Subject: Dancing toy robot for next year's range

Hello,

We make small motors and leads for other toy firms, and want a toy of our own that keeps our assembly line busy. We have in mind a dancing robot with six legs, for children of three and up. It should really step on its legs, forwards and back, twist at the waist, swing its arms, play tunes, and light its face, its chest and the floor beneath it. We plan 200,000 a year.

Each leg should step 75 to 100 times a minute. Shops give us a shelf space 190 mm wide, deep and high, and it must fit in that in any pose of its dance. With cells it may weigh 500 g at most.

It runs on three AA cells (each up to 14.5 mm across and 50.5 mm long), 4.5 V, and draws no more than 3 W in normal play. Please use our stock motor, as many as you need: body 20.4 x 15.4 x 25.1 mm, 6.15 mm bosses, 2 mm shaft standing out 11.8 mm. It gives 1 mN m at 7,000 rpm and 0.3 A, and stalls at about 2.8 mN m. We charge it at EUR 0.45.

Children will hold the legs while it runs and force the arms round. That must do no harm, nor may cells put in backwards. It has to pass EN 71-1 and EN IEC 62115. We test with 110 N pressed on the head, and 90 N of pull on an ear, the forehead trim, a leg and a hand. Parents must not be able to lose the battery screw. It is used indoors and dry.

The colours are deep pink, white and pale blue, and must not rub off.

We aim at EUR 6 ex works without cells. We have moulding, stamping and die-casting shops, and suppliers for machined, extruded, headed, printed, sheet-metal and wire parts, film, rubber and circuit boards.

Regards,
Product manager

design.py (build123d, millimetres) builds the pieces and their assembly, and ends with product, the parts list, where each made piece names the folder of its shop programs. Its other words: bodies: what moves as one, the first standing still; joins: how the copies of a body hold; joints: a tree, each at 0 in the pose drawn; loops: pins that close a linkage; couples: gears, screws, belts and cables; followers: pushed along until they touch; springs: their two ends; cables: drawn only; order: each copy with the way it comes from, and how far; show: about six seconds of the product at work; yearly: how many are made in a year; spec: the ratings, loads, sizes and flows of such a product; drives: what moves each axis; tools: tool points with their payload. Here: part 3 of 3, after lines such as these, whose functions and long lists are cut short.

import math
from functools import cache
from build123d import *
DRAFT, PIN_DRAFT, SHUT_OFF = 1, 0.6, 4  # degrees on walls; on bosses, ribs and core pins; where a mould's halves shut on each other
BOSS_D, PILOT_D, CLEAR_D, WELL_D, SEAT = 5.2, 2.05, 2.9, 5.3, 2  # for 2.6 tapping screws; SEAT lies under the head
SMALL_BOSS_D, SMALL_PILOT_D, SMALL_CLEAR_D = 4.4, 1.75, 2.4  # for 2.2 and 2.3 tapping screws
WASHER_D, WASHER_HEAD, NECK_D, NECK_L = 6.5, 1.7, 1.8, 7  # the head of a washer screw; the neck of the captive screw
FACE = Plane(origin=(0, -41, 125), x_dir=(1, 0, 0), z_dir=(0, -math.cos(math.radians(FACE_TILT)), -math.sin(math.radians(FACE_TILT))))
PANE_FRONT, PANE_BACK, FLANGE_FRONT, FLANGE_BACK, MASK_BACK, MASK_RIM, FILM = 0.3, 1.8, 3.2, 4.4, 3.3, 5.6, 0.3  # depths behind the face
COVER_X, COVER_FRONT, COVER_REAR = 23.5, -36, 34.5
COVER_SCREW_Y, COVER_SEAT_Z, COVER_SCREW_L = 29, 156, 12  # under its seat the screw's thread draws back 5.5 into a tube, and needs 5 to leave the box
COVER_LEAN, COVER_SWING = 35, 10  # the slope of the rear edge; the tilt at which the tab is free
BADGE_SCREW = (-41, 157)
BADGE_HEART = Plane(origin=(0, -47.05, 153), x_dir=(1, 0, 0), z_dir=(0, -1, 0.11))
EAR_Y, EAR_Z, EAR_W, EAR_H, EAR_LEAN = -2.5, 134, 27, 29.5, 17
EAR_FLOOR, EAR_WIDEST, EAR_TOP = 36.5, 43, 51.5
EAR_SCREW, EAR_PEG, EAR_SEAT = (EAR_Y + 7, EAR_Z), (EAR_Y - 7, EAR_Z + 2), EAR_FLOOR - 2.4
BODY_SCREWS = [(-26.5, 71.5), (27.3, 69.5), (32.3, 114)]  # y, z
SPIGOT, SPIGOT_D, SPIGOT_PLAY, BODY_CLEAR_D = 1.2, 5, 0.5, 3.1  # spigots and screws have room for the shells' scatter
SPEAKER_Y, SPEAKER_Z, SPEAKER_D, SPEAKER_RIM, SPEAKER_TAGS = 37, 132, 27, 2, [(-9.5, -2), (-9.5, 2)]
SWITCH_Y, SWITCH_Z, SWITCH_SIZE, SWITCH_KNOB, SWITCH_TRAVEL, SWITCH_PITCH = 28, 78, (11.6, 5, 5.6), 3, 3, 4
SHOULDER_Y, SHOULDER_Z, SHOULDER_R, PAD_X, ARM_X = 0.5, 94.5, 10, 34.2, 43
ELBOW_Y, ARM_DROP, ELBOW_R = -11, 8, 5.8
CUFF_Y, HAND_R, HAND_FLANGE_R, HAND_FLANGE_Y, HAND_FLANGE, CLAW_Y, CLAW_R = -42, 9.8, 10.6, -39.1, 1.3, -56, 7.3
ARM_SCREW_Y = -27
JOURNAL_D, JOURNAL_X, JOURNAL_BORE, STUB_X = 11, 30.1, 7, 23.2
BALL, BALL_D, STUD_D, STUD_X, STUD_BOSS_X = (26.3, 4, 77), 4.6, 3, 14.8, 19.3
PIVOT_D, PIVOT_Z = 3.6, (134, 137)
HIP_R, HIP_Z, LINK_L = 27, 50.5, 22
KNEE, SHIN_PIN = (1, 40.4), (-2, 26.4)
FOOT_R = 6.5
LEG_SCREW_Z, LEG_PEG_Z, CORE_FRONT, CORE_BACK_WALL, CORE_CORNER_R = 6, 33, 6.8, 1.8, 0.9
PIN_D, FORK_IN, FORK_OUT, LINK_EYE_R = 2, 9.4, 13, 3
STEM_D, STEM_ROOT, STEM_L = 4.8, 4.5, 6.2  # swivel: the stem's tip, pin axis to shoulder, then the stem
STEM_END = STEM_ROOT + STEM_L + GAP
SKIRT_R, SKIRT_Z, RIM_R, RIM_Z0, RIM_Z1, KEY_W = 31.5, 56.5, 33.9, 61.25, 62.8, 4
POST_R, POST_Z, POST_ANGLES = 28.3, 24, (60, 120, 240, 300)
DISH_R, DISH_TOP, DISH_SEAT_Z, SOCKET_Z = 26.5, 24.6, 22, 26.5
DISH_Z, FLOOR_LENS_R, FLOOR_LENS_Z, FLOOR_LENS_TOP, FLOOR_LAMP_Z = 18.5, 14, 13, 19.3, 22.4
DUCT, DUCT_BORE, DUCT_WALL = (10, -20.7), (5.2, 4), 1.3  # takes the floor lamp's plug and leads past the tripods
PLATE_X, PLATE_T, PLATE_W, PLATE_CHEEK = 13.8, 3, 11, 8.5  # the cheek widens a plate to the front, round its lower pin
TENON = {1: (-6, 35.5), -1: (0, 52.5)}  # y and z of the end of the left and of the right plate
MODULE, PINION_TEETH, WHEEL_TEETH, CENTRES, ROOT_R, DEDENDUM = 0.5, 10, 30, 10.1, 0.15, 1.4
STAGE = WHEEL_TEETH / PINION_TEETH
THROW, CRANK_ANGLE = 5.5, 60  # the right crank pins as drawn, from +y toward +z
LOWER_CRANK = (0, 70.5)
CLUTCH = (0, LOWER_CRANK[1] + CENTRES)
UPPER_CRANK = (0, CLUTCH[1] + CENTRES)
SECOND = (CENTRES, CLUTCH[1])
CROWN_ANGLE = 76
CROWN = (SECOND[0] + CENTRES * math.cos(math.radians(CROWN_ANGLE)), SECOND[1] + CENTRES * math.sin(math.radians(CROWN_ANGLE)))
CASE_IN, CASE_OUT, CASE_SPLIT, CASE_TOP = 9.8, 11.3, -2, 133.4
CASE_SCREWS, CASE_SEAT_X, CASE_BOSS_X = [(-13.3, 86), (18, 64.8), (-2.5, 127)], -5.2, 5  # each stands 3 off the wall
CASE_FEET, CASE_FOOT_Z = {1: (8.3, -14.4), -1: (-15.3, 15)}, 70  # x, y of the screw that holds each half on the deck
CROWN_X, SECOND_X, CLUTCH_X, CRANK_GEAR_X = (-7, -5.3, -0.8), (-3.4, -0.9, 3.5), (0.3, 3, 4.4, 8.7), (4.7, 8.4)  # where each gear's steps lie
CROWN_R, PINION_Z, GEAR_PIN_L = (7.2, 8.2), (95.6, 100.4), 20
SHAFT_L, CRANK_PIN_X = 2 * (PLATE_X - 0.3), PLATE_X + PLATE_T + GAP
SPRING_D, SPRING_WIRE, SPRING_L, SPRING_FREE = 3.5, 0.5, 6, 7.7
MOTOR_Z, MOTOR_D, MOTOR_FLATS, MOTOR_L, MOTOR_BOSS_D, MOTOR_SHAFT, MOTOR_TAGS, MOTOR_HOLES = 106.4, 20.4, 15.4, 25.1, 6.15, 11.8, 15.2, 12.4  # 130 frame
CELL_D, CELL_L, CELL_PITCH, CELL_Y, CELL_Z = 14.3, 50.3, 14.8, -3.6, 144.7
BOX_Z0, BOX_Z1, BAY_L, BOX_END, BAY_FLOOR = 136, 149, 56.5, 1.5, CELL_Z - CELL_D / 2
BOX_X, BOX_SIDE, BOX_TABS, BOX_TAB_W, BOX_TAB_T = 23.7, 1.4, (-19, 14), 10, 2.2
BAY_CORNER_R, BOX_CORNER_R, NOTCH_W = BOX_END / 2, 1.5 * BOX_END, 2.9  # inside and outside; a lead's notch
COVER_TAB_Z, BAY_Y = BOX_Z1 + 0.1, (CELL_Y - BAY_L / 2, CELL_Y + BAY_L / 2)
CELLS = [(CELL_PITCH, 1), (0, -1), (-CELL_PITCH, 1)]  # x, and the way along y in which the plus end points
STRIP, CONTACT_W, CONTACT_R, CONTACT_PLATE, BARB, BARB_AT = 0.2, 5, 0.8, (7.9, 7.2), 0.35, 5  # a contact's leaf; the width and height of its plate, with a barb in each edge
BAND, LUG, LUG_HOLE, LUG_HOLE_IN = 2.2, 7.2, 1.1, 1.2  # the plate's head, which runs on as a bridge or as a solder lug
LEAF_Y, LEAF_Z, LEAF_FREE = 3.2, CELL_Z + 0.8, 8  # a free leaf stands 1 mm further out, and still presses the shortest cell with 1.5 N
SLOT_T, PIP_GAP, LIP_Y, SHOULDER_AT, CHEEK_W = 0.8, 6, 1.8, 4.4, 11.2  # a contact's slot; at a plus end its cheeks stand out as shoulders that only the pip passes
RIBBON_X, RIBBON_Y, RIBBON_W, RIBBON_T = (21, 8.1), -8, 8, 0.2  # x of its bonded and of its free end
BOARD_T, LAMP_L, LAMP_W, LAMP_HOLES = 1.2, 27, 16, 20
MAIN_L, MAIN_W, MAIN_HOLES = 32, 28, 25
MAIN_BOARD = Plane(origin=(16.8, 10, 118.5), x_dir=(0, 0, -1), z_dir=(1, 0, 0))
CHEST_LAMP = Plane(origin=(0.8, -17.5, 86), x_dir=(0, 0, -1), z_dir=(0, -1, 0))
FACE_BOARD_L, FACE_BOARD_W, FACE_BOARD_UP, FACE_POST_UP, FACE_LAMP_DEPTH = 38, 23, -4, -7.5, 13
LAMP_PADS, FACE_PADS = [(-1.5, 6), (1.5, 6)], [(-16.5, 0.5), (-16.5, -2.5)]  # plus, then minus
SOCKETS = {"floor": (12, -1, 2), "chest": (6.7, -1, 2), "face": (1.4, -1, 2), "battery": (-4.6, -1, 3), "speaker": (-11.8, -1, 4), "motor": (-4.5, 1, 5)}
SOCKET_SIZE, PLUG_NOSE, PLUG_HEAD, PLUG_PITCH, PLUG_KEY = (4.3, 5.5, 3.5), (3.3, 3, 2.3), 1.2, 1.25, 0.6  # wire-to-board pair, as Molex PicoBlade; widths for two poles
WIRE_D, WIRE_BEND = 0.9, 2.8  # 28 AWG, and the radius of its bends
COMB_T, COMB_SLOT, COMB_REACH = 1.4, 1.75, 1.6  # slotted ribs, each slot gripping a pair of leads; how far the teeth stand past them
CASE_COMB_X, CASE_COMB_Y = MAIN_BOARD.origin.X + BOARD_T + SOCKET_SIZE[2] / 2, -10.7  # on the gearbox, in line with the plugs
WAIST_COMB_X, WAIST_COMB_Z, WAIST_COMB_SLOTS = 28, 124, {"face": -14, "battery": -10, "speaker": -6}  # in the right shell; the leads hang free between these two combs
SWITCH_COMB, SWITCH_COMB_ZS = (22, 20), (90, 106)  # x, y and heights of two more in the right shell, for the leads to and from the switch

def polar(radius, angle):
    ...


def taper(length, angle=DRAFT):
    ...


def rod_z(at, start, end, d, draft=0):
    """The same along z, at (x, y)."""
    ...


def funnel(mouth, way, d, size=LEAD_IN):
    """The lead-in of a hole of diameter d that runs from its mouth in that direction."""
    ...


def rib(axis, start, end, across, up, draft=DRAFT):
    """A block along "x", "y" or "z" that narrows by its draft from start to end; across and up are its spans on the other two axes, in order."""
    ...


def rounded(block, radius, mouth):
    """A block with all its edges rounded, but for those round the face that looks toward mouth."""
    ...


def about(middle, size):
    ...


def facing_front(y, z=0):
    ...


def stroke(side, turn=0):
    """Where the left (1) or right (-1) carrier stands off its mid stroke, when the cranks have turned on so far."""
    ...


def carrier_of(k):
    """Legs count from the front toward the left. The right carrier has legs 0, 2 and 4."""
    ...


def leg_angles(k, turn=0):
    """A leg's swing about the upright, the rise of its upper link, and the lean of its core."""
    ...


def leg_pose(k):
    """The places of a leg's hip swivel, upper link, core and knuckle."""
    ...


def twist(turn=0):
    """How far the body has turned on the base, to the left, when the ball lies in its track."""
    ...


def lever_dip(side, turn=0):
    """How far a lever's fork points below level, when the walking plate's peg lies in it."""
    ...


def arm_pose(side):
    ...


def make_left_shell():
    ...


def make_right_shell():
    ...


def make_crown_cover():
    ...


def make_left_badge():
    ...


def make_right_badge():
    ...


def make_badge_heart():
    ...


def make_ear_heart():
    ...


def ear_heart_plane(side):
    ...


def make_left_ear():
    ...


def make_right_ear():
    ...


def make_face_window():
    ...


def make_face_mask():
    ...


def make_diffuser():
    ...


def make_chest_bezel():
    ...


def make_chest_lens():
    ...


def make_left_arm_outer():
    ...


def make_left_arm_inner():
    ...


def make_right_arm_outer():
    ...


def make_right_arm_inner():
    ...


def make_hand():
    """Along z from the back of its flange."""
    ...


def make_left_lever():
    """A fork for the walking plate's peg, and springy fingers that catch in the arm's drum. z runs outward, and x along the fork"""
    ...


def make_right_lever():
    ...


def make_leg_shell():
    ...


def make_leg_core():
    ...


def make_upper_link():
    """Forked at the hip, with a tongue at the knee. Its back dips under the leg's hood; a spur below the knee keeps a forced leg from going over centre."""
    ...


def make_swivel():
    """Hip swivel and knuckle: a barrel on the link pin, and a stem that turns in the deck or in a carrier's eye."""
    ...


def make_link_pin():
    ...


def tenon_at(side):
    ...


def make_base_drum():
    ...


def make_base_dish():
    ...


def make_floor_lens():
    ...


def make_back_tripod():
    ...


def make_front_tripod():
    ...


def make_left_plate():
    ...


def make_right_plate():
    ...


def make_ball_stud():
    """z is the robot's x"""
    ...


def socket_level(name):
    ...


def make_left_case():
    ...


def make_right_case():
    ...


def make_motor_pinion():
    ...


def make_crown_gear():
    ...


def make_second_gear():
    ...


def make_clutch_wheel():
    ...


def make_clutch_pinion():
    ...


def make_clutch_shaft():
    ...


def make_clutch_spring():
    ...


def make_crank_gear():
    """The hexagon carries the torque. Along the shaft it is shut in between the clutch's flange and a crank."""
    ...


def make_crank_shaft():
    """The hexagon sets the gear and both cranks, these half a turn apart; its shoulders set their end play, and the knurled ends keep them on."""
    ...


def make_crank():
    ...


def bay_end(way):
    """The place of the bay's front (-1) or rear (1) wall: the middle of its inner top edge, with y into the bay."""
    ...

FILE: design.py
def contact_cheeks(plus):
    """The two slotted ribs that hold a contact's plate against the end wall. At a plus end they keep a reversed cell off the leaf."""
    floor, reach = BAY_FLOOR - BOX_Z1, SHOULDER_AT if plus else LIP_Y
    top, (width, height) = -0.1 - BAND, CONTACT_PLATE
    with BuildPart(mode=Mode.PRIVATE) as part:
        add(rib("z", floor - 0.1, top, about(0, CHEEK_W), (-0.5, reach), 0.55))
        if plus:
            chamfer(edges().group_by(Axis.Z)[-1].sort_by(Axis.Y)[-1], 1)
        add([rib("z", top, floor - 0.2, about(0, PIP_GAP + 0.2), (-1, 6), 0.55), rib("z", top, -height - 0.5, about(0, width + 0.3), (-1, SLOT_T + 0.1), 0.55)], mode=Mode.SUBTRACT)
    return part.part


def lead_notch(end):
    """Where a lead passes the end wall to its contact's lug."""
    return bay_end(end) * rib("z", 0, -BAND - 0.1, about(CELL_PITCH + LUG - LUG_HOLE_IN, NOTCH_W), (-BOX_END - 0.5, 1), SHUT_OFF)


def tray(inset=0):
    """The battery box before its bay is sunk, less an inset."""
    spans = about(0, 2 * (BOX_X - inset)), about(CELL_Y, BAY_L + 2 * (BOX_END - inset))
    return rounded(rib("z", BOX_Z1, BOX_Z0 + inset, *spans, 0.55), BOX_CORNER_R - inset, (0, 0, 1))


def make_battery_box():
    front, rear, screw, boss = BAY_Y[0] - BOX_END, BAY_Y[1] + BOX_END, (0, COVER_SCREW_Y), COVER_SEAT_Z - COVER_SCREW_L - 2
    with BuildPart() as part:
        add(tray())
        add([rib("z", BOX_Z1 - 4, BOX_Z1, about(0, 10), (COVER_FRONT + 0.2, front - WIRE_D)),  # bracket under the cover's tongue; the minus lead lies in its slot
             rib("z", BOX_Z1 - 4, BOX_Z1 - 2.6, about(0, 10), (COVER_FRONT + 0.2, front + 1))])
        for y in BOX_TABS:
            with BuildSketch(Plane.XY.offset(BOX_Z1)):
                with Locations((0, y)):
                    Rectangle(2 * BOX_X + 7, BOX_TAB_W)
                chamfer(vertices(), 1.2)
            extrude(amount=BOX_TAB_T, dir=(0, 0, -1), taper=DRAFT)
        add([rod_z(screw, boss, BOX_Z1, BOSS_D, PIN_DRAFT), rib("z", boss, boss + 2.4, about(0, 8), (rear - 1, COVER_SCREW_Y + 1)), rib("z", boss, BOX_Z1, about(0, 3), (rear - 1, COVER_SCREW_Y)),
             *(rib("z", boss, BOX_Z0 + BOX_CORNER_R, about(x, 1.5), (rear - 1, COVER_SCREW_Y + 0.8)) for x in about(0, 6.2))])  # the cover screw's boss, on a bracket with two gussets
        add(rounded(rib("z", BOX_Z1, BAY_FLOOR, about(0, 2 * (BOX_X - BOX_SIDE)), BAY_Y, 0.55), BAY_CORNER_R, (0, 0, 1)), mode=Mode.SUBTRACT)
        for end in (-1, 1):
            add([Pos(x, 0, 0) * bay_end(end) * contact_cheeks(way == end) for x, way in CELLS])
            add(lead_notch(end), mode=Mode.SUBTRACT)
            add([rib("z", BAY_FLOOR, BAY_FLOOR + 4.4, about(x, 2.8), about(CELL_Y + 15 * end, 10), 12) for x in about(0, CELL_PITCH)])  # ridges between the cells
        with BuildSketch(Plane.XY.offset(BAY_FLOOR)):  # the ribbon's bed, and a plus and a minus for each cell
            with Locations((0, RIBBON_Y)):
                Rectangle(2 * RIBBON_X[0] + 0.4, RIBBON_W + 0.4)
            for x, way in CELLS:
                with Locations([(x, y) for y in about(CELL_Y, 36)]):
                    Rectangle(6, 1.2)
                with Locations((x, CELL_Y + 18 * way)):
                    Rectangle(1.2, 6)
        extrude(amount=-RIBBON_T, mode=Mode.SUBTRACT)
        add(rod_z((0, 0), BOX_Z0, PIVOT_Z[0], PIVOT_D + 2.8, DRAFT))  # bearing of the waist's upper pivot
        add([rod_z(screw, BOX_Z1, boss + 1.2, PILOT_D), funnel((*screw, BOX_Z1), (0, 0, -1), PILOT_D), rod_z((0, 0), PIVOT_Z[0], BAY_FLOOR, PIVOT_D + 0.3)], mode=Mode.SUBTRACT)
    return part.part


def make_ribbon():
    """Bonded in its bed at the left, it runs under the cells and back over them. A pull lifts them out."""
    r, x = (CELL_D + RIBBON_T) / 2, CELLS[-1][0]
    with BuildPart() as part:
        with BuildSketch(Plane.XZ.offset(-RIBBON_Y)):
            with BuildLine():
                Line((RIBBON_X[0], CELL_Z - r), (x, CELL_Z - r))
                ThreePointArc((x, CELL_Z - r), (x - r, CELL_Z), (x, CELL_Z + r))
                Line((x, CELL_Z + r), (RIBBON_X[1], CELL_Z + r))
            trace(line_width=RIBBON_T)
        extrude(amount=RIBBON_W / 2, both=True)
    return part.part


def contact_line():
    """The middle of a contact's strip as (y, z): down the end wall, round at the floor, up as a leaf, and back as a lead-in. The origin is the wall's inner top edge."""
    wall, floor, knee = 0.1 + STRIP / 2, BAY_FLOOR + 0.3 - BOX_Z1, LEAF_Z - BOX_Z1
    return [(wall, -0.1), (wall, floor), (wall + 2 * (CONTACT_R + STRIP), floor), (LEAF_Y + 0.05, knee), (LEAF_Y - 1.5, knee + 1.9)]

def contact_edge():
    """One edge of a contact's plate from its head to the leaf, as half width and depth under the top."""
    half, height = CONTACT_PLATE[0] / 2, CONTACT_PLATE[1]
    return [(half, BAND), (half, BARB_AT - 1), (half + BARB, BARB_AT - 1), (half + BARB, BARB_AT - 0.7), (half, BARB_AT + 0.5), (half - 0.3, height), (CONTACT_W / 2, height)]


def contact_head(bridge):
    """The middle of each leaf, and the ends of the plate's head, along x."""
    half = CONTACT_PLATE[0] / 2 + 1
    return (about(0, CELL_PITCH), about(0, CELL_PITCH + 2 * half)) if bridge else ((0,), (-half, LUG))


def contact(bridge):
    (y, top), (leaves, (left, right)) = contact_line()[0], contact_head(bridge)
    with BuildPart() as part:
        with BuildSketch(Plane.XZ.offset(-y)):
            Polygon((left, top - BAND), (right, top - BAND), (right, top), (left, top), align=None)
            with Locations([(x, top) for x in leaves]):
                Polygon(*[(-half, -depth) for half, depth in contact_edge()], *[(half, -depth) for half, depth in contact_edge()[::-1]], align=None)
            if not bridge:
                with Locations((LUG - LUG_HOLE_IN, top - BAND / 2)):
                    Circle(LUG_HOLE / 2, mode=Mode.SUBTRACT)
        extrude(amount=STRIP / 2, both=True)
        for x in leaves:
            with BuildSketch(Plane.YZ.offset(x)):
                with BuildLine():
                    FilletPolyline(contact_line(), radius=CONTACT_R + STRIP / 2)
                trace(line_width=STRIP)
            extrude(amount=CONTACT_W / 2, both=True)
    return part.part


def make_end_contact():
    return contact(bridge=False)


def make_bridge_contact():
    return contact(bridge=True)


def board(length, width, holes, holes_y=0):
    with BuildPart() as part:
        with BuildSketch():
            RectangleRounded(length, width, 2)
            with Locations([(x, holes_y) for x in about(0, holes)]):
                Circle(SMALL_CLEAR_D / 2, mode=Mode.SUBTRACT)
        extrude(amount=BOARD_T)
    return part.part


def make_main_board():
    return board(MAIN_L, MAIN_W, MAIN_HOLES)


def make_lamp_board():
    return board(LAMP_L, LAMP_W, LAMP_HOLES)


def make_face_board():
    return board(FACE_BOARD_L, FACE_BOARD_W, LAMP_HOLES, FACE_POST_UP - FACE_BOARD_UP)


# Bought parts

def widened(width, poles):
    return width + (poles - 2) * PLUG_PITCH


def wired_poles(poles):
    """The numbers of the two poles that carry the leads: they lie to both sides of the middle, and the others stay empty."""
    return poles // 2, poles + 1 - poles // 2


def pole_at(poles, number):
    return (number - (poles + 1) / 2) * PLUG_PITCH


def plug_nose(poles):
    """A rib along each edge keys it, and keeps it out of a wider socket."""
    width, length, height = widened(PLUG_NOSE[0], poles), *PLUG_NOSE[1:]
    with BuildPart(mode=Mode.PRIVATE) as part:
        with Locations((0, length / 2, SOCKET_SIZE[2] / 2)):
            Box(width, length, height)
            with Locations([(x, 0, (height + PLUG_KEY) / 2) for x in about(0, width - PLUG_KEY)]):
                Box(PLUG_KEY, length, PLUG_KEY)
    return part.part


def make_socket(poles=2):
    """It lies on z = 0, with its mouth at y = 0 and open toward -y."""
    with BuildPart() as part:
        Box(widened(SOCKET_SIZE[0], poles), *SOCKET_SIZE[1:], align=(Align.CENTER, Align.MIN, Align.MIN))
        add(plug_nose(poles), mode=Mode.SUBTRACT)
    return part.part


def make_plug(poles=2):
    with BuildPart() as part:
        with Locations((0, -PLUG_HEAD / 2, SOCKET_SIZE[2] / 2)):
            Box(widened(SOCKET_SIZE[0], poles), PLUG_HEAD, SOCKET_SIZE[2] - 0.4)
        add(plug_nose(poles))
    return part.part


def make_motor():
    """130 frame: the shaft leaves the front face, at z = 0, downward."""
    with BuildPart() as part:
        with BuildSketch():
            Circle(MOTOR_D / 2)
            Rectangle(MOTOR_FLATS, MOTOR_D, mode=Mode.INTERSECT)
        extrude(amount=MOTOR_L)
        add(rod_z((0, 0), -1.6, MOTOR_L + 2.1, MOTOR_BOSS_D))
        with Locations([(0, y, MOTOR_L + 1.6) for y in about(0, MOTOR_TAGS)]):
            Box(0.4, 2, 3.2)
        add([rod_z((0, 0), -2, MOTOR_L, PIN_D + 0.05), *(rod_z((0, y), 0, 2, 2) for y in about(0, MOTOR_HOLES))], mode=Mode.SUBTRACT)  # two M2 holes
    return part.part


def make_motor_shaft():
    with BuildPart() as part:
        add(rod_z((0, 0), -MOTOR_SHAFT, MOTOR_L - 0.05, PIN_D))
    return part.part


def make_speaker():
    """The rim stands on z = 0, the magnet and the two tags lie below it."""
    r = SPEAKER_D / 2
    with BuildPart() as part:
        with BuildSketch(Plane.XZ):
            Polygon((0, 0.5), (4, 0), (r - 1.5, SPEAKER_RIM - 0.3), (r - 1.5, SPEAKER_RIM), (r, SPEAKER_RIM), (r, 0), (r - 1.3, 0), (r - 1.3, -1.7), (7, -3), (6.5, -3), (6.5, -6.5), (0, -6.5), align=None)
        revolve(axis=Axis.Z)
        with Locations([(*at, -2.8) for at in SPEAKER_TAGS]):
            Box(2, 2, 1.4)
    return part.part


def make_switch():
    """Slide switch: the knob points along y, the three pins the other way."""
    length, depth, height = SWITCH_SIZE
    with BuildPart() as part:
        Box(*SWITCH_SIZE)
        with Locations([(x, -depth / 2 - 1.5, 0) for x in (-SWITCH_PITCH, 0, SWITCH_PITCH)]):
            Box(0.8, 3, 0.5)
        with Locations((0, depth / 2 - 1.5, 0)):
            Box(SWITCH_KNOB + 2 + SWITCH_TRAVEL, 1.1, SWITCH_KNOB + 1.1, mode=Mode.SUBTRACT)
        with Locations((0, depth / 2, 0)):
            Box(SWITCH_KNOB + SWITCH_TRAVEL + 0.1, 2, SWITCH_KNOB + 0.1, mode=Mode.SUBTRACT)
    return part.part


def make_switch_knob():
    with BuildPart() as part:
        with Locations((0, SWITCH_SIZE[1] / 2 - 1.5, 0)):
            Box(SWITCH_KNOB + 2, 1, SWITCH_KNOB + 1)
            Box(SWITCH_KNOB, 6.5, SWITCH_KNOB, align=(Align.CENTER, Align.MIN, Align.CENTER))
    return part.part


def make_cell():
    with BuildPart() as part:
        add(rod_z((0, 0), 0, CELL_L - 1.2, CELL_D))
        chamfer(edges().filter_by(GeomType.CIRCLE), 0.4)
        add(rod_z((0, 0), CELL_L - 1.2, CELL_L, 5.1))
    return part.part


def make_screw(d, length, washer=False, captive=False):
    """Pan-head tapping screw with a cross recess. It may have a flange as its washer, or a thin neck that keeps it in a cover."""
    head_r, high = 0.95 * d, (WASHER_HEAD if washer else 0.83 * d)
    rim = [(WASHER_D / 2, 0), (WASHER_D / 2, 0.5), (head_r, 0.5)] if washer else [(head_r, 0)]
    shank = [(d / 2, -NECK_L), (NECK_D / 2, -NECK_L), (NECK_D / 2, 0)] if captive else [(d / 2, 0)]
    with BuildPart() as part:
        with BuildSketch(Plane.XZ):
            Polygon((0, -length), (0.1 * d, -length), (d / 2, 0.8 * d - length), *shank, *rim, (head_r, 0.58 * high), (0.64 * d, high), (0, high), align=None)
        revolve(axis=Axis.Z)
        with Locations((0, 0, high)):
            for turn in (0, 90):
                Box(d, 0.2 * d, high, rotation=(0, 0, turn), mode=Mode.SUBTRACT)
    return part.part


def make_gear_pin():
    with BuildPart() as part:
        add(rod_z((0, 0), 0, GEAR_PIN_L, PIN_D))
        chamfer(edges().filter_by(GeomType.CIRCLE), 0.2)
    return part.part


# Places

SIDES, LEGS, CRANKS = (1, -1), range(6), (LOWER_CRANK, UPPER_CRANK)
TURN = range(0, 360, 5)
HAND_OF = {1: "Left", -1: "Right"}
X, Y, Z = [1, 0, 0], [0, 1, 0], [0, 0, 1]


def spot(place, *point):
    """Where a point of a placed piece lies."""
    return list((place * Pos(*point)).position)


def heading(place, *way):
    return list(Vector(spot(place, *way)) - place.position)


def facing(point, way):
    """The place of a screw or pin whose head lies at the point and looks that way."""
    return Plane(origin=point, z_dir=way).location


def axle(at, angle=0, side=1, x=0):
    """The place of a piece whose z lies along the robot's x, at (y, z), turned from +y toward +z."""
    return Plane(origin=(x, *at), x_dir=(0, *polar(1, angle)), z_dir=(side, 0, 0)).location


def meshed(wheel_angle, line):
    """The angle of a pinion that has a tooth in a gap of its wheel; line is its direction from the wheel."""
    return line + 180 - (wheel_angle - line - 180 / WHEEL_TEETH) * STAGE


CLUTCH_TURN = meshed(CRANK_ANGLE, 90)
SECOND_TURN = meshed(CLUTCH_TURN, 0)
CROWN_TURN = meshed(SECOND_TURN, CROWN_ANGLE)
ROTOR_TURN = 180 + (CROWN_TURN + 180 / WHEEL_TEETH - 90) * STAGE
MOTOR = Pos(CASE_SPLIT, CROWN[0], MOTOR_Z)
SPEAKER = Plane(origin=(0, SPEAKER_Y, SPEAKER_Z), x_dir=X, z_dir=Y).location
SWITCH = Pos(0, SWITCH_Y, SWITCH_Z)
FACE_BOARD = FACE.location * Pos(0, FACE_BOARD_UP, -FACE_LAMP_DEPTH - BOARD_T)
LAMPS = [CHEST_LAMP.location, Plane(origin=(0, 0, FLOOR_LAMP_Z + BOARD_T), x_dir=X, z_dir=(0, 0, -1)).location]
PLUGS = {name: MAIN_BOARD.location * Pos(x, edge * MAIN_W / 2, BOARD_T) * Rot(0, 0, 180 * (edge > 0)) for name, (x, edge, _) in SOCKETS.items()}
HIPS, LINKS, CORES, KNUCKLES = zip(*map(leg_pose, LEGS))
CRANK_PLACES = [axle(at, CRANK_ANGLE + (180 if side > 0 else 0), side) for at in CRANKS for side in SIDES]
LEVERS = [axle((SHOULDER_Y, SHOULDER_Z), 180 + lever_dip(side), side) for side in SIDES]
END_CONTACTS = [bay_end(end) * Pos(CELL_PITCH, 0, 0) for end in (1, -1)]  # plus, minus


def copies(name, *numbers):
    return [f"{name}-{n}" for n in numbers]


def put(names, way=None, travel=40, **more):
    """A step of the order."""
    step = {"put": names if isinstance(names, list) else [names], **more}
    return {**step, "from": list(way), "travel": travel} if way else step


def back(way):
    return [-v for v in way]


def hinge(name, on, moves, at, axis, **more):
    return {"name": name, "type": "hinge", "on": on, "moves": moves, "at": list(at), "axis": list(axis), **more}


def swept(angles):
    """The range of a joint that takes these angles in a turn of the cranks, from the first."""
    return [math.floor(min(angles) - angles[0] - 0.1), math.ceil(max(angles) - angles[0] + 0.1)]


def strand(body, *corners):
    """A stretch of wire on one body, which runs straight from corner to corner and is bent round each."""
    corners = [Vector(p) for p in corners]
    through = [(corners[0], corners[1] - corners[0])]
    for before, at, after in zip(corners, corners[1:], corners[2:]):
        setback = taper(WIRE_BEND, (at - before).get_angle(after - at) / 2)
        if setback > 0.01:
            through += [(at - (at - before).normalized() * setback, at - before), (at + (after - at).normalized() * setback, after - at)]
    through.append((corners[-1], corners[-1] - corners[-2]))
    return [[body, list(p), list(way.normalized())] for p, way in through]


def lead(colour, on_frame=(), on_torso=()):
    """A wire. Between its corners on the frame and those on the torso it hangs in a free bow."""
    through = [point for body, corners in (("frame", on_frame), ("torso", on_torso)) if corners for point in strand(body, *corners)]
    return {"d": WIRE_D, "finish": f"{colour} plastic", "through": through}


def from_plug(name, pole, run):
    """The start of a wire that is crimped in a plug, and a point so far out from there."""
    poles = SOCKETS[name][2]
    return [spot(PLUGS[name], pole_at(poles, wired_poles(poles)[pole]), -PLUG_HEAD - out, SOCKET_SIZE[2] / 2) for out in (0, run)]


def through_case_comb(name, pole, run=0.5):
    """From a plug, through its slot in the gearbox's comb."""
    z = about(socket_level(name), -WIRE_D)[pole]
    return [*from_plug(name, pole, 1.6), *((CASE_COMB_X, CASE_COMB_Y + y, z) for y in (COMB_T / 2 + 1.3, -COMB_T / 2 - run))]


def through_waist_comb(name, pole, top):
    """From the hanging loop up through its slot in the right shell's comb, to that height."""
    return [(-WAIST_COMB_X, about(WAIST_COMB_SLOTS[name], WIRE_D)[pole], z) for z in (WAIST_COMB_Z - COMB_T, top)]


def down_to_switch(pole, top):
    """From that height down through two combs, and along the channel to a pin of the switch."""
    x, y, z, pin_y = -SWITCH_COMB[0], about(SWITCH_COMB[1], WIRE_D)[pole], about(SWITCH_Z, -WIRE_D - 0.5)[pole], SWITCH_Y - SWITCH_SIZE[1] / 2 - 1.1
    return [(x, y, top), (x, y, z), (-14, pin_y, z), (pole * SWITCH_PITCH, pin_y, z)]


def onto_pad(place, pad, further=0):
    return [spot(place, *pad, z) for z in (-WIRE_BEND - 0.5 - further, 0)]


PINK, WHITE, BLUE, BLACK, NATURAL = "#d8146a plastic", "white plastic", "#8cc8dc plastic", "black plastic", "#f0ece0 plastic"
ACETAL = "acetal (POM)"
MADE = {
    ("ABS", PINK): ["Left shell", "Right shell", "Crown cover", "Leg shell", "Ear heart"],
    ("ABS", WHITE): ["Left badge", "Right badge", "Left ear", "Right ear", "Chest bezel", "Left arm outer", "Left arm inner", "Right arm outer", "Right arm inner"],
    ("ABS", BLUE): ["Badge heart", "Hand"],
    ("ABS", BLACK): ["Face mask", "Leg core", "Base drum", "Base dish", "Battery box"],
    ("PC", "#101010 clear"): ["Face window"],
    ("PC", "#e8dcf4 clear"): ["Chest lens"],
    ("PC", "clear"): ["Floor lens"],
    ("PET", "#b98cff plastic"): ["Diffuser"],
    (ACETAL, BLACK): ["Upper link", "Back tripod", "Front tripod"],
    (ACETAL, NATURAL): ["Left lever", "Right lever", "Crown gear", "Clutch wheel", "Crank gear", "Crank"],
    ("PA6", BLACK): ["Hip swivel", "Knuckle"],
    ("PA6-GF30", BLACK): ["Left plate", "Right plate"],
    ("PA6", NATURAL): ["Left case", "Right case", "Motor pinion", "Second gear", "Clutch pinion"],
    ("cold-heading steel C10C", "zinc steel"): ["Link pin", "Clutch shaft", "Crank shaft", "Ball stud"],
    ("spring steel", "steel"): ["Clutch spring"],
    ("spring steel", "nickel"): ["End contact", "Bridge contact"],
    ("FR4", "green"): ["Main board"],
    ("FR4", "white"): ["Lamp board", "Face board"],
}
SHARED = {"Hip swivel": "swivel", "Knuckle": "swivel"}
PAIRS = {2: ("Socket", "Plug"), 3: ("Three-pole socket", "Three-pole plug"), 4: ("Four-pole socket", "Four-pole plug"), 5: ("Five-pole socket", "Five-pole plug")}
WASHER_SCREW = {"bought": "washer-head tapping screw 2.3 x 5, head 6.5", "finish": "blackened steel", "material": "steel", "grams": 0.35,
                "threads": [{"male": True, "d": 2.3, "pitch": -0.8, "from": [0, 0, 0], "to": [0, 0, -5]}]}
MOTOR_NAME, SWITCH_NAME = "DC motor, 130 frame, 4.5 V 0.3 A 7000 rpm, knurled shaft", "slide switch, one pole, 12 V 1 A"

pieces = {name: {"folder": SHARED.get(name, name.lower().replace(" ", "_")), "material": material, "finish": finish}
          for (material, finish), names in MADE.items() for name in names}
pieces["Chest lens"]["inside"] = "#f3eaff plastic"  # the prisms scatter the light
for name in ("End contact", "Bridge contact"):
    pieces[name]["flexible"] = True
pieces |= {f"{name} screw": {"bought": "TAPPING 2.6x8"} for name in ("Body", "Case", "Foot", "Dish", "Leg", "Arm", "Ear")}
pieces |= {f"{name} screw": WASHER_SCREW for name in ("Hip", "Knuckle", "Crank", "Lever")}
pieces |= {
    "Cover screw": {"bought": "captive tapping screw 2.6 x 12, neck 1.8 x 7", "finish": "zinc steel", "material": "steel", "grams": 0.55,
                    "threads": [{"male": True, "d": 2.6, "pitch": -0.9, "from": [0, 0, -NECK_L], "to": [0, 0, -COVER_SCREW_L]}]},
    "Ribbon": {"bought": "woven polyester ribbon 8 x 0.2, 82 long", "finish": "red fabric", "material": "fabric", "grams": 0.1},
    "Badge screw": {"bought": "TAPPING 2.6x12"},
    "Board screw": {"bought": "TAPPING 2.2x6.5"},
    "Tripod screw": {"bought": "TAPPING 2.2x6.5"},
    "Gear pin": {"bought": "ISO2338 2x20"},
    "Cell": {"bought": "CELL AA", "grams": 23},
    "Motor": {"bought": MOTOR_NAME, "finish": "zinc steel", "material": "steel", "grams": 23},
    "Motor shaft": {"bought": MOTOR_NAME, "finish": "steel", "material": "steel", "grams": 1},
    "Speaker": {"bought": "speaker 27 mm, 8 ohm 0.25 W", "finish": "blackened steel", "material": "steel", "grams": 6},
    "Switch": {"bought": SWITCH_NAME, "finish": "zinc steel", "material": "steel", "grams": 0.7},
    "Switch knob": {"bought": SWITCH_NAME, "finish": BLACK, "material": "PA6", "grams": 0.1},
}
for poles, (socket_name, plug_name) in PAIRS.items():
    pieces[socket_name] = {"bought": f"keyed board socket, {poles} poles at 1.25, side entry, 2 A", "finish": NATURAL, "material": "PA6", "grams": 0.04 * poles}
    pieces[plug_name] = {"bought": f"keyed crimp plug, {poles} poles at 1.25, 2 A", "finish": WHITE, "material": "PA6", "grams": 0.025 * poles}

CONTACTS, LAMP_LEADS = copies("End contact", 1, 2) + copies("Bridge contact", 1, 2), [name for name, (*_, poles) in SOCKETS.items() if poles == 2]
PAIR_OF = {name: [f"{piece}-{LAMP_LEADS.index(name) + 1 if poles == 2 else 1}" for piece in PAIRS[poles]] for name, (*_, poles) in SOCKETS.items()}  # socket, plug
bodies = {
    "frame": ["Base drum-1"],
    "torso": [*(f"{hand} {piece}-1" for hand in HAND_OF.values() for piece in ("shell", "badge", "ear")), *copies("Body screw", 1, 2, 3), *copies("Cell", 1, 2, 3),
              *(f"{piece}-1" for piece in ("Crown cover", "Cover screw", "Badge heart", "Badge screw", "Face window", "Face mask", "Diffuser", "Face board", "Chest bezel",
                                           "Chest lens", "Battery box", "Ribbon", "Speaker", "Switch")),
              *(copy for piece in ("Ear heart", "Ear screw", "Board screw", "End contact", "Bridge contact") for copy in copies(piece, 1, 2))],
    "rotor": ["Motor shaft-1", "Motor pinion-1"],
    "crown gear": ["Crown gear-1"],
    "second gear": ["Second gear-1"],
    "clutch": ["Clutch shaft-1", "Clutch spring-1", "Clutch wheel-1", "Clutch pinion-1"],  # under overload the wheel lifts 0.6 and slips on the shaft
    "lower crank": ["Crank gear-1", "Crank shaft-1", *copies("Crank", 1, 2), *copies("Crank screw", 1, 2)],
    "upper crank": ["Crank gear-2", "Crank shaft-2", *copies("Crank", 3, 4), *copies("Crank screw", 3, 4)],
    "left carrier": ["Left plate-1", "Back tripod-1", "Tripod screw-1", "Ball stud-1"],
    "right carrier": ["Right plate-1", "Front tripod-1", "Tripod screw-2"],
    "knob": ["Switch knob-1"],
}
joints = [
    hinge("crank", "frame", "lower crank", (0, *LOWER_CRANK), X),
    hinge("upper crank", "frame", "upper crank", (0, *UPPER_CRANK), X),
    hinge("clutch", "frame", "clutch", (0, *CLUTCH), X),
    hinge("second gear", "frame", "second gear", (0, *SECOND), X),
    hinge("crown gear", "frame", "crown gear", (CROWN_X[1], *CROWN), X),
    hinge("rotor", "frame", "rotor", MOTOR.position, Z),
    hinge("waist", "frame", "torso", (0, 0, RIM_Z1), Z, range=swept([twist(turn) for turn in TURN])),
    {"name": "switch", "type": "slide", "on": "torso", "moves": "knob", "at": list(SWITCH.position), "axis": X, "range": [-SWITCH_TRAVEL, 0],
     "holds_by": ["Switch knob-1", "Switch-1"]},
]
joins = [["Motor pinion-1", "Motor shaft-1", "press"], ["Clutch pinion-1", "Clutch shaft-1", "press"], ["Ball stud-1", "Left plate-1", "press"],
         *([f"Crank gear-{n}", f"Crank shaft-{n}", "press"] for n in (1, 2)),
         *([f"Crank-{n}", f"Crank shaft-{(n + 1) // 2}", "press"] for n in (1, 2, 3, 4)),
         ["Badge heart-1", "Left badge-1", "glue"], ["Badge heart-1", "Right badge-1", "glue"], ["Chest bezel-1", "Chest lens-1", "glue"], ["Diffuser-1", "Face mask-1", "glue"],
         *([name, "Battery box-1", "press"] for name in CONTACTS), ["Ribbon-1", "Battery box-1", "glue"],
         *(join for socket, plug in PAIR_OF.values() for join in ([socket, "Main board-1", "solder"], [plug, socket, "press"]))]
followers = [{"joint": "waist", "between": ["Left shell-1", "Ball stud-1"], "pushed": True}]
loops, hip_steps, leg_steps, shell_groups = [], [], [], []
knuckle_steps = {side: [] for side in SIDES}

for n, side in enumerate(SIDES, 1):
    hand, name, out = HAND_OF[side], HAND_OF[side].lower(), [side, 0, 0]
    # The lever turns with the arm until a hand forces it; then its fingers click from notch to notch
    bodies[f"{name} arm"] = [f"{hand} arm outer-1", f"{hand} arm inner-1", f"Hand-{n}", f"{hand} lever-1", f"Arm screw-{n}", f"Lever screw-{n}"]
    joints += [hinge(f"{name} carrier", "lower crank", f"{name} carrier", spot(CRANK_PLACES[n - 1], THROW, 0, PLATE_X), X),
               hinge(f"{name} shoulder", "torso", f"{name} arm", spot(LEVERS[n - 1], 0, 0, PAD_X), X, range=swept([lever_dip(side, turn) for turn in TURN]))]
    loops.append({"between": [f"{name} carrier", "upper crank"], "at": spot(CRANK_PLACES[n + 1], THROW, 0, PLATE_X), "axis": X})
    followers.append({"joint": f"{name} shoulder", "between": [f"{hand} lever-1", f"{hand} plate-1"], "pushed": True})
    joins.append([f"Ear heart-{n}", f"{hand} ear-1", "glue"])
    shell_groups += [
        {"group": f"{name} arm", "steps": [put(f"{hand} arm inner-1"), put(f"Hand-{n}", out), put(f"{hand} arm outer-1", out), put(f"Arm screw-{n}", back(out))]},
        {"group": f"{name} side", "steps": [put(f"{hand} shell-1"), put(f"{hand} ear-1", out), put(f"Ear screw-{n}", back(out)), put(f"Ear heart-{n}", out),
                                            put(f"@{name} arm", out), put(f"{hand} lever-1", back(out)), put(f"Lever screw-{n}", back(out))]}]

for k, hip, link, core, knuckle in zip(LEGS, HIPS, LINKS, CORES, KNUCKLES):
    n, across, outward = k + 1, heading(hip, *Y), heading(core, *X)
    hip_pin, knee_pin, shin_pin = copies("Link pin", 3 * k + 1, 3 * k + 2, 3 * k + 3)
    bodies |= {f"hip {n}": [f"Hip swivel-{n}", f"Hip screw-{n}"], f"thigh {n}": [f"Upper link-{n}", hip_pin],
               f"leg {n}": [f"Leg core-{n}", f"Leg shell-{n}", f"Leg screw-{n}", knee_pin, shin_pin], f"knuckle {n}": [f"Knuckle-{n}", f"Knuckle screw-{n}"]}
    swings, lifts, leans = zip(*(leg_angles(k, turn) for turn in TURN))
    joints += [hinge(f"hip swing {n}", "frame", f"hip {n}", hip.position, Z, range=swept(swings)),
               hinge(f"hip lift {n}", f"hip {n}", f"thigh {n}", hip.position, back(across), range=swept(lifts)),
               hinge(f"knee {n}", f"thigh {n}", f"leg {n}", spot(link, LINK_L, 0, 0), back(across), range=swept([lean - lift for lean, lift in zip(leans, lifts)])),
               hinge(f"knuckle {n}", f"leg {n}", f"knuckle {n}", knuckle.position, across, range=swept(leans))]
    loops += [{"between": [f"knuckle {n}", f"{HAND_OF[carrier_of(k)].lower()} carrier"], "at": spot(knuckle, 0, 0, z), "axis": Z}
              for z in (STEM_ROOT + 0.8, STEM_ROOT + STEM_L - 0.8)]  # the stem bears at both ends of its eye
    joins += [[hip_pin, f"Upper link-{n}", "press"], [knee_pin, f"Leg core-{n}", "press"], [shin_pin, f"Leg core-{n}", "press"]]
    hip_steps += [{"group": f"hip {n}", "steps": [put(f"Upper link-{n}"), put(f"Hip swivel-{n}", Z, 20), put(hip_pin, across, 20)]}, put(f"@hip {n}", back(Z))]
    knuckle_steps[carrier_of(k)] += [put(f"Knuckle-{n}", Z, 20), put(f"Knuckle screw-{n}", back(Z), 20)]
    leg_steps += [put(f"Leg core-{n}", outward), put([knee_pin, shin_pin], across, 20)]


def plug_in(*names):
    return [put(PAIR_OF[name][1], path=[heading(PLUGS[name], 0, -PLUG_NOSE[1] - 0.5, 0), [30, 0, 0]]) for name in names]


# Each lamp, the motor, the speaker and the battery box with its switch come with their leads soldered on, and are plugged in while the left shell is still off.
# The robot lies on its right side for that, so that face, lens, speaker and switch rest in their seats. A jig's two pins time the crank gears
order = [
    put("Base drum-1"), *hip_steps, put(copies("Hip screw", *range(1, 7)), Z),
    {"group": "motor", "steps": [put(["Motor-1", "Motor shaft-1"]), put("Motor pinion-1", back(Z))]},
    {"group": "clutch", "steps": [put("Clutch shaft-1"), put("Clutch spring-1", X), put("Clutch wheel-1", X), put("Clutch pinion-1", X)]},
    {"group": "left plate", "steps": [put("Left plate-1"), put("Ball stud-1", X)]},
    {"group": "gearbox", "steps": [
        put("Right case-1"), put(copies("Gear pin", 1, 2), X), put("Crown gear-1", X), put("@motor", X), put("Second gear-1", X), put("@clutch", X),
        put(copies("Crank", 2, 4), back(X)), put(copies("Crank shaft", 1, 2), X), put(copies("Crank gear", 1, 2), X), put("Left case-1", X),
        put(copies("Case screw", 1, 2, 3), back(X)), put(copies("Crank", 1, 3), X), put("@left plate", X), put("Right plate-1", back(X)),
        put(copies("Crank screw", 1, 3), X), put(copies("Crank screw", 2, 4), back(X))]},
    put("@gearbox", Z, 60), put(copies("Foot screw", 1, 2), Z, 80),
    {"group": "front tripod", "steps": [put("Front tripod-1"), *knuckle_steps[-1]]}, {"group": "back tripod", "steps": [put("Back tripod-1"), *knuckle_steps[1]]},
    put("@front tripod", back(Z), 60), put("Tripod screw-2", back(Z), 60), put("@back tripod", back(Z)), put("Tripod screw-1", back(Z)),
    *leg_steps,
    *(step for n, core in enumerate(CORES, 1) for step in (put(f"Leg shell-{n}", heading(core, *X)), put(f"Leg screw-{n}", heading(core, *back(X)), 15))),
    {"group": "dish", "steps": [put("Base dish-1"), put("Floor lens-1", back(Z)), put("Lamp board-2", Z), put(copies("Board screw", 5, 6), Z)]},
    put("@dish", back(Z)), put(copies("Dish screw", 1, 2, 3, 4), back(Z)),
    {"group": "main board", "steps": [put("Main board-1"), put([socket for socket, _ in PAIR_OF.values()], X)]},
    put("@main board", X), put(copies("Board screw", 7, 8), X), put("Lamp board-1", back(Y)), put(copies("Board screw", 3, 4), back(Y)), *plug_in("motor", "floor", "chest"),
    {"group": "face", "steps": [put("Face window-1"), *(put(names, -FACE.z_dir) for names in ("Face mask-1", "Diffuser-1", "Face board-1", copies("Board screw", 1, 2)))]},
    {"group": "battery box", "steps": [put("Battery box-1"), put(CONTACTS, Z), put("Ribbon-1", Z)]},
    *shell_groups,
    put("@battery box", Z), put("@right side", back(X), 70),
    *(put(names, X, 70) for names in ("@face", "Chest lens-1", "Speaker-1", ["Switch-1", "Switch knob-1"])), *plug_in("face", "battery", "speaker"),
    put("@left side", X, 70), put(copies("Body screw", 1, 2, 3), back(X), 70),
    put("Left badge-1", X), put("Right badge-1", back(X)), put("Badge screw-1", back(X)), put("Badge heart-1", BADGE_HEART.z_dir), put("Chest bezel-1", back(Y)),
    put(copies("Cell", 1, 2, 3), Z),
    put("Crown cover-1", Z, turn={"at": [0, COVER_FRONT, 167], "axis": X, "angle": COVER_SWING}), put("Cover screw-1", Z),  # it taps its way through the cover, and then stays in it
]

PLUS_LUG, MINUS_LUG = ([spot(place, LUG - LUG_HOLE_IN, y, -0.1 - BAND / 2) for y in (-WIRE_BEND - 0.2, 0.1)] for place in END_CONTACTS)
MOTOR_ENDS = [spot(MOTOR, 0.2, y, MOTOR_L + 2.7) for y in about(0, MOTOR_TAGS)]
POLES = list(enumerate(("red", "black")))
BRACKET_SLOT = (BAY_Y[0] - BOX_END - WIRE_D / 2, BOX_Z1 - 2)  # y, z

product = {
    "name": "Six-legged dancing toy robot",
    "yearly": 200000,
    "pieces": pieces,
    "bodies": bodies,
    "joins": joins,
    "joints": joints,
    "loops": loops,
    "followers": followers,
    "couples": [
        {"follows": "clutch", "drive": "crank", "ratio": -STAGE, "between": ["Clutch pinion-1", "Crank gear-1"]},
        {"follows": "upper crank", "drive": "clutch", "ratio": -1 / STAGE, "between": ["Crank gear-2", "Clutch pinion-1"]},
        {"follows": "second gear", "drive": "clutch", "ratio": -STAGE, "between": ["Second gear-1", "Clutch wheel-1"]},
        {"follows": "crown gear", "drive": "second gear", "ratio": -STAGE, "between": ["Crown gear-1", "Second gear-1"]},
        {"follows": "rotor", "drive": "crown gear", "ratio": STAGE, "between": ["Motor pinion-1", "Crown gear-1"]},
    ],
    # 1 mN m at 7000 rpm, through 81 to 1 at 65 percent. Walking and twisting take 20 mN m on average and 48 in the lift, with pins, stems and cranks greased.
    # The clutch sets the peak: it lets go at 75 mN m (67 to 84 with friction from 0.1 to 0.2); the motor would stall at 115 when pulsed to a mean of 3.5 V, and at 105 on cells that are down to 3.2 V
    "drives": [{"joint": "crank", "by": ["Motor-1", "Motor shaft-1"], "rated": 0.05, "peak": 0.075, "speed": 516}],
    "tools": [{"on": f"Hand-{n}", "at": spot(arm_pose(side), 0, CLAW_Y, -ARM_DROP), "payload_kg": 0} for n, side in enumerate(SIDES, 1)],  # the claws are ornaments
    "springs": [{"copy": "Clutch spring-1", "from": ["clutch", [CLUTCH_X[0] - SPRING_L, *CLUTCH]], "to": ["clutch", [CLUTCH_X[0], *CLUTCH]]}],
    # One rail: three AA cells, 4.5 V, 0.65 A, through the slide switch (cables 1 to 3) and, on the main board, Q3 against reversed cells and a resettable fuse that holds 0.75 A.
    # Motor, 0.3 A, 0.5 A while the clutch slips and 1.4 A for a moment as it reverses: H-bridge Q4 to Q7, 4 A, with the gates of each leg tied, cables 4 and 5.
    # U1 is programmed to stop the motor for 0.5 s before each reversal, so that the body has finished rocking when the legs start back.
    # It also pulses the motor to a mean of 3.5 V, for 86 steps a minute.
    # Speaker, 8 ohm: melody chip U1, behind its own filter, and transistor Q2, cables 6 and 7. Face lamps, 40 mA, blink with the beat: transistor Q1, cables 8 and 9.
    # Chest and floor lamps, 50 mA each, run through their colours by themselves on the steady rail, cables 10 to 13. There is no brake, encoder or sensor; the switch is the stop.
    # Each pair of leads ends in a keyed plug (lamps two poles, battery three, speaker four, motor five), and all but the motor's are pressed into the combs.
    # Six leads cross the waist, in a loop of 57 mm between combs that are 45 to 51 mm apart
    "cables": [
        lead("red", on_torso=[*PLUS_LUG[::-1], (*PLUS_LUG[0][:2], 125), *down_to_switch(1, 114)]),
        lead("red", through_case_comb("battery", 1), [*through_waist_comb("battery", 1, 133), (-23.5, 12, 133), *down_to_switch(0, 114)]),
        lead("black", through_case_comb("battery", 0), [*through_waist_comb("battery", 0, 134), (-21, -26, 134), (-21, -34, 134), (-21, *BRACKET_SLOT), (8, *BRACKET_SLOT), *MINUS_LUG]),
        *(lead(colour, [*from_plug("motor", pole, 3), (13.5, *from_plug("motor", pole, 3)[1][1:]), (13.5, MOTOR_ENDS[pole][1], socket_level("motor") + pole),
                        (13.5, *MOTOR_ENDS[pole][1:]), MOTOR_ENDS[pole]]) for pole, colour in enumerate(("blue", "yellow"))),
        *(lead("white", through_case_comb("speaker", pole), [*through_waist_comb("speaker", pole, 130.5 - pole), (-26 - pole, 23, 130.5 - pole), *onto_pad(SPEAKER * Pos(0, 0, -3.5), tag)])
          for pole, tag in enumerate(SPEAKER_TAGS)),
        *(lead(colour, through_case_comb("face", pole), [*through_waist_comb("face", pole, 131 + pole), *onto_pad(FACE_BOARD, FACE_PADS[pole])]) for pole, colour in POLES),
        *(lead(colour, [*through_case_comb("chest", pole, 3.8), (7 + pole, -17, 107), (6.5 + pole, -14.2 + pole, 101), *onto_pad(LAMPS[0], LAMP_PADS[pole], pole)]) for pole, colour in POLES),
        *(lead(colour, [*through_case_comb("floor", pole, 3.2 + pole), (11.5, -16.4 - pole, 101), (11.5, -18.4 - pole, 76), *((DUCT[0] - 0.5 + pole, DUCT[1], z) for z in (64, 24.2)),
                        spot(LAMPS[1], *LAMP_PADS[pole], -WIRE_D / 2)]) for pole, colour in POLES),
    ],
    "order": order,
    "show": [{"move": {"switch": -SWITCH_TRAVEL}, "seconds": 0.3}, {"move": {"switch": 0}, "seconds": 0.3}, {"light": True, "seconds": 0.4},
             {"move": {"crank": 1080}, "seconds": 2.5, "steady": True}, {"move": {"crank": 1080}, "seconds": 0.5}, {"move": {"crank": 0}, "seconds": 2.5, "steady": True}],
    "spec": {"size": [140, 140, 170], "grams": 434, "volts": 4.5, "watts": 3,
             "loads": [{"on": "Crown cover-1", "newtons": 110, "way": back(Z), "at": [0, -10, 168]},
                       {"on": "Left ear-1", "newtons": 90, "way": X, "at": [EAR_TOP, EAR_Y, EAR_Z]},
                       {"on": "Left badge-1", "newtons": 90, "way": back(Y), "at": [5, *BADGE_SCREW]},
                       {"on": "Leg shell-2", "newtons": 90, "way": heading(HIPS[1], *X), "at": spot(CORES[1], CORE_FRONT, 0, LEG_PEG_Z)},
                       {"on": "Hand-1", "newtons": 90, "way": heading(arm_pose(1), *Vector(0, CLAW_Y, -ARM_DROP).normalized()), "at": spot(arm_pose(1), 0, CLAW_Y, -ARM_DROP)}]},
}

if __name__ == "__main__":
    leg_shell, leg_core, upper_link, swivel, link_pin = make_leg_shell(), make_leg_core(), make_upper_link(), make_swivel(), make_link_pin()
    ear_heart, hand_piece, crank, crank_gear, crank_shaft = make_ear_heart(), make_hand(), make_crank(), make_crank_gear(), make_crank_shaft()
    lamp, end_contact, bridge_contact, cell, gear_pin = make_lamp_board(), make_end_contact(), make_bridge_contact(), make_cell(), make_gear_pin()
    screw, long_screw, small_screw, washer_screw = make_screw(2.6, 8), make_screw(2.6, 12), make_screw(2.2, 6.5), make_screw(2.3, 5, washer=True)
    socket, plug = make_socket(), make_plug()
    stem_end, flip = Pos(0, 0, STEM_END), Rot(180, 0, 0)
    hole_lines = [FACE_BOARD * Pos(0, FACE_POST_UP - FACE_BOARD_UP, 0), *LAMPS, MAIN_BOARD.location]
    board_screws = [place * Pos(x, 0, z) * turn for place, z, turn, pitch in zip(hole_lines, (0, BOARD_T) * 2, (flip, Rot()) * 2, [LAMP_HOLES] * 3 + [MAIN_HOLES])
                    for x in about(0, pitch)]
    pin_places = [frame * facing((x, FORK_OUT / 2, z), Y) for link, core in zip(LINKS, CORES) for frame, (x, z) in ((link, (0, 0)), (core, KNEE), (core, SHIN_PIN))]
    assembly = Compound(children=[
        Location() * make_base_drum(),  # Base drum-1
        Location() * make_base_dish(),  # Base dish-1
        Location() * make_floor_lens(),  # Floor lens-1
        Location() * make_left_shell(),  # Left shell-1
        Location() * make_right_shell(),  # Right shell-1
        Location() * make_crown_cover(),  # Crown cover-1
        Location() * make_left_badge(),  # Left badge-1
        Location() * make_right_badge(),  # Right badge-1
        BADGE_HEART.location * make_badge_heart(),  # Badge heart-1
        Location() * make_left_ear(),  # Left ear-1
        Location() * make_right_ear(),  # Right ear-1
        *[ear_heart_plane(side).location * ear_heart for side in SIDES],  # Ear heart
        FACE.location * make_face_window(),  # Face window-1
        FACE.location * make_face_mask(),  # Face mask-1
        FACE.location * Pos(0, 0, -MASK_BACK - FILM) * make_diffuser(),  # Diffuser-1
        Location() * make_chest_bezel(),  # Chest bezel-1
        Location() * make_chest_lens(),  # Chest lens-1
        arm_pose(1) * make_left_arm_outer(),  # Left arm outer-1
        arm_pose(1) * make_left_arm_inner(),  # Left arm inner-1
        arm_pose(-1) * make_right_arm_outer(),  # Right arm outer-1
        arm_pose(-1) * make_right_arm_inner(),  # Right arm inner-1
        *[arm_pose(side) * facing_front(HAND_FLANGE_Y, -ARM_DROP).location * hand_piece for side in SIDES],  # Hand

        LEVERS[0] * make_left_lever(),  # Left lever-1
        LEVERS[1] * make_right_lever(),  # Right lever-1
        *[place * swivel for place in HIPS],  # Hip swivel
        *[place * upper_link for place in LINKS],  # Upper link
        *[place * leg_core for place in CORES],  # Leg core
        *[place * leg_shell for place in CORES],  # Leg shell
        *[place * swivel for place in KNUCKLES],  # Knuckle
        *[place * link_pin for place in pin_places],  # Link pin
        Pos(stroke(1)) * make_back_tripod(),  # Back tripod-1
        Pos(stroke(-1)) * make_front_tripod(),  # Front tripod-1
        Pos(stroke(1)) * make_left_plate(),  # Left plate-1
        Pos(stroke(-1)) * make_right_plate(),  # Right plate-1
        Pos(stroke(1)) * axle(BALL[1:]) * make_ball_stud(),  # Ball stud-1
        Location() * make_left_case(),  # Left case-1
        Location() * make_right_case(),  # Right case-1
        MOTOR * make_motor(),  # Motor-1
        MOTOR * make_motor_shaft(),  # Motor shaft-1
        Pos(CASE_SPLIT, CROWN[0], PINION_Z[0]) * Rot(0, 0, ROTOR_TURN) * make_motor_pinion(),  # Motor pinion-1
        axle(CROWN, CROWN_TURN) * make_crown_gear(),  # Crown gear-1
        axle(SECOND, SECOND_TURN) * make_second_gear(),  # Second gear-1
        *[axle(at, x=-GEAR_PIN_L / 2) * gear_pin for at in (CROWN, SECOND)],  # Gear pin
        axle(CLUTCH) * make_clutch_shaft(),  # Clutch shaft-1
        axle(CLUTCH, x=CLUTCH_X[0] - SPRING_L) * make_clutch_spring(),  # Clutch spring-1
        axle(CLUTCH, CLUTCH_TURN) * make_clutch_wheel(),  # Clutch wheel-1
        axle(CLUTCH, CLUTCH_TURN) * make_clutch_pinion(),  # Clutch pinion-1
        *[axle(at, CRANK_ANGLE) * crank_gear for at in CRANKS],  # Crank gear
        *[axle(at, CRANK_ANGLE) * crank_shaft for at in CRANKS],  # Crank shaft
        *[place * crank for place in CRANK_PLACES],  # Crank
        Location() * make_battery_box(),  # Battery box-1
        *[place * end_contact for place in END_CONTACTS],  # End contact
        *[bay_end(end) * Pos(-CELL_PITCH / 2, 0, 0) * bridge_contact for end in (-1, 1)],  # Bridge contact
        *[facing((x, CELL_Y + way * (BAY_L / 2 - LEAF_Y - CELL_L), CELL_Z), (0, way, 0)) * cell for x, way in CELLS],  # Cell
        Location() * make_ribbon(),  # Ribbon-1
        MAIN_BOARD.location * make_main_board(),  # Main board-1
        *[PLUGS[name] * socket for name in LAMP_LEADS],  # Socket
        *[PLUGS[name] * plug for name in LAMP_LEADS],  # Plug
        PLUGS["battery"] * make_socket(3),  # Three-pole socket-1
        PLUGS["battery"] * make_plug(3),  # Three-pole plug-1
        PLUGS["speaker"] * make_socket(4),  # Four-pole socket-1
        PLUGS["speaker"] * make_plug(4),  # Four-pole plug-1
        PLUGS["motor"] * make_socket(5),  # Five-pole socket-1
        PLUGS["motor"] * make_plug(5),  # Five-pole plug-1
        FACE_BOARD * make_face_board(),  # Face board-1
        *[place * lamp for place in LAMPS],  # Lamp board
        SPEAKER * make_speaker(),  # Speaker-1
        SWITCH * make_switch(),  # Switch-1
        SWITCH * Pos(SWITCH_TRAVEL / 2, 0, 0) * make_switch_knob(),  # Switch knob-1
        *[facing((-SPIGOT - SEAT, *at), back(X)) * screw for at in BODY_SCREWS],  # Body screw
        facing((-2 * SEAT, *BADGE_SCREW), back(X)) * long_screw,  # Badge screw-1
        Pos(0, COVER_SCREW_Y, COVER_SEAT_Z) * make_screw(2.6, COVER_SCREW_L, captive=True),  # Cover screw-1
        *[facing((side * EAR_SEAT, *EAR_SCREW), (-side, 0, 0)) * screw for side in SIDES],  # Ear screw
        *[arm_pose(side) * facing((-side * SEAT, ARM_SCREW_Y, -ARM_DROP), (-side, 0, 0)) * screw for side in SIDES],  # Arm screw
        *[place * Pos(0, 0, STUB_X) * flip * washer_screw for place in LEVERS],  # Lever screw
        *[place * facing((-FOOT_R, 0, LEG_SCREW_Z), back(X)) * screw for place in CORES],  # Leg screw
        *[place * stem_end * washer_screw for place in HIPS],  # Hip screw
        *[place * stem_end * washer_screw for place in KNUCKLES],  # Knuckle screw
        *[place * Pos(THROW, 0, CRANK_PIN_X) * washer_screw for place in CRANK_PLACES],  # Crank screw
        *[Pos(stroke(side)) * Pos(*tenon_at(side), TENON[side][1] - SEAT) * flip * small_screw for side in SIDES],  # Tripod screw
        *[facing((CASE_SEAT_X, *at), back(X)) * screw for at in CASE_SCREWS],  # Case screw
        *[Pos(*CASE_FEET[side], CASE_FOOT_Z + SEAT + 0.1) * screw for side in SIDES],  # Foot screw
        *[Pos(*polar(POST_R, angle), DISH_SEAT_Z) * flip * screw for angle in POST_ANGLES],  # Dish screw
        *[place * small_screw for place in board_screws],  # Board screw
    ])
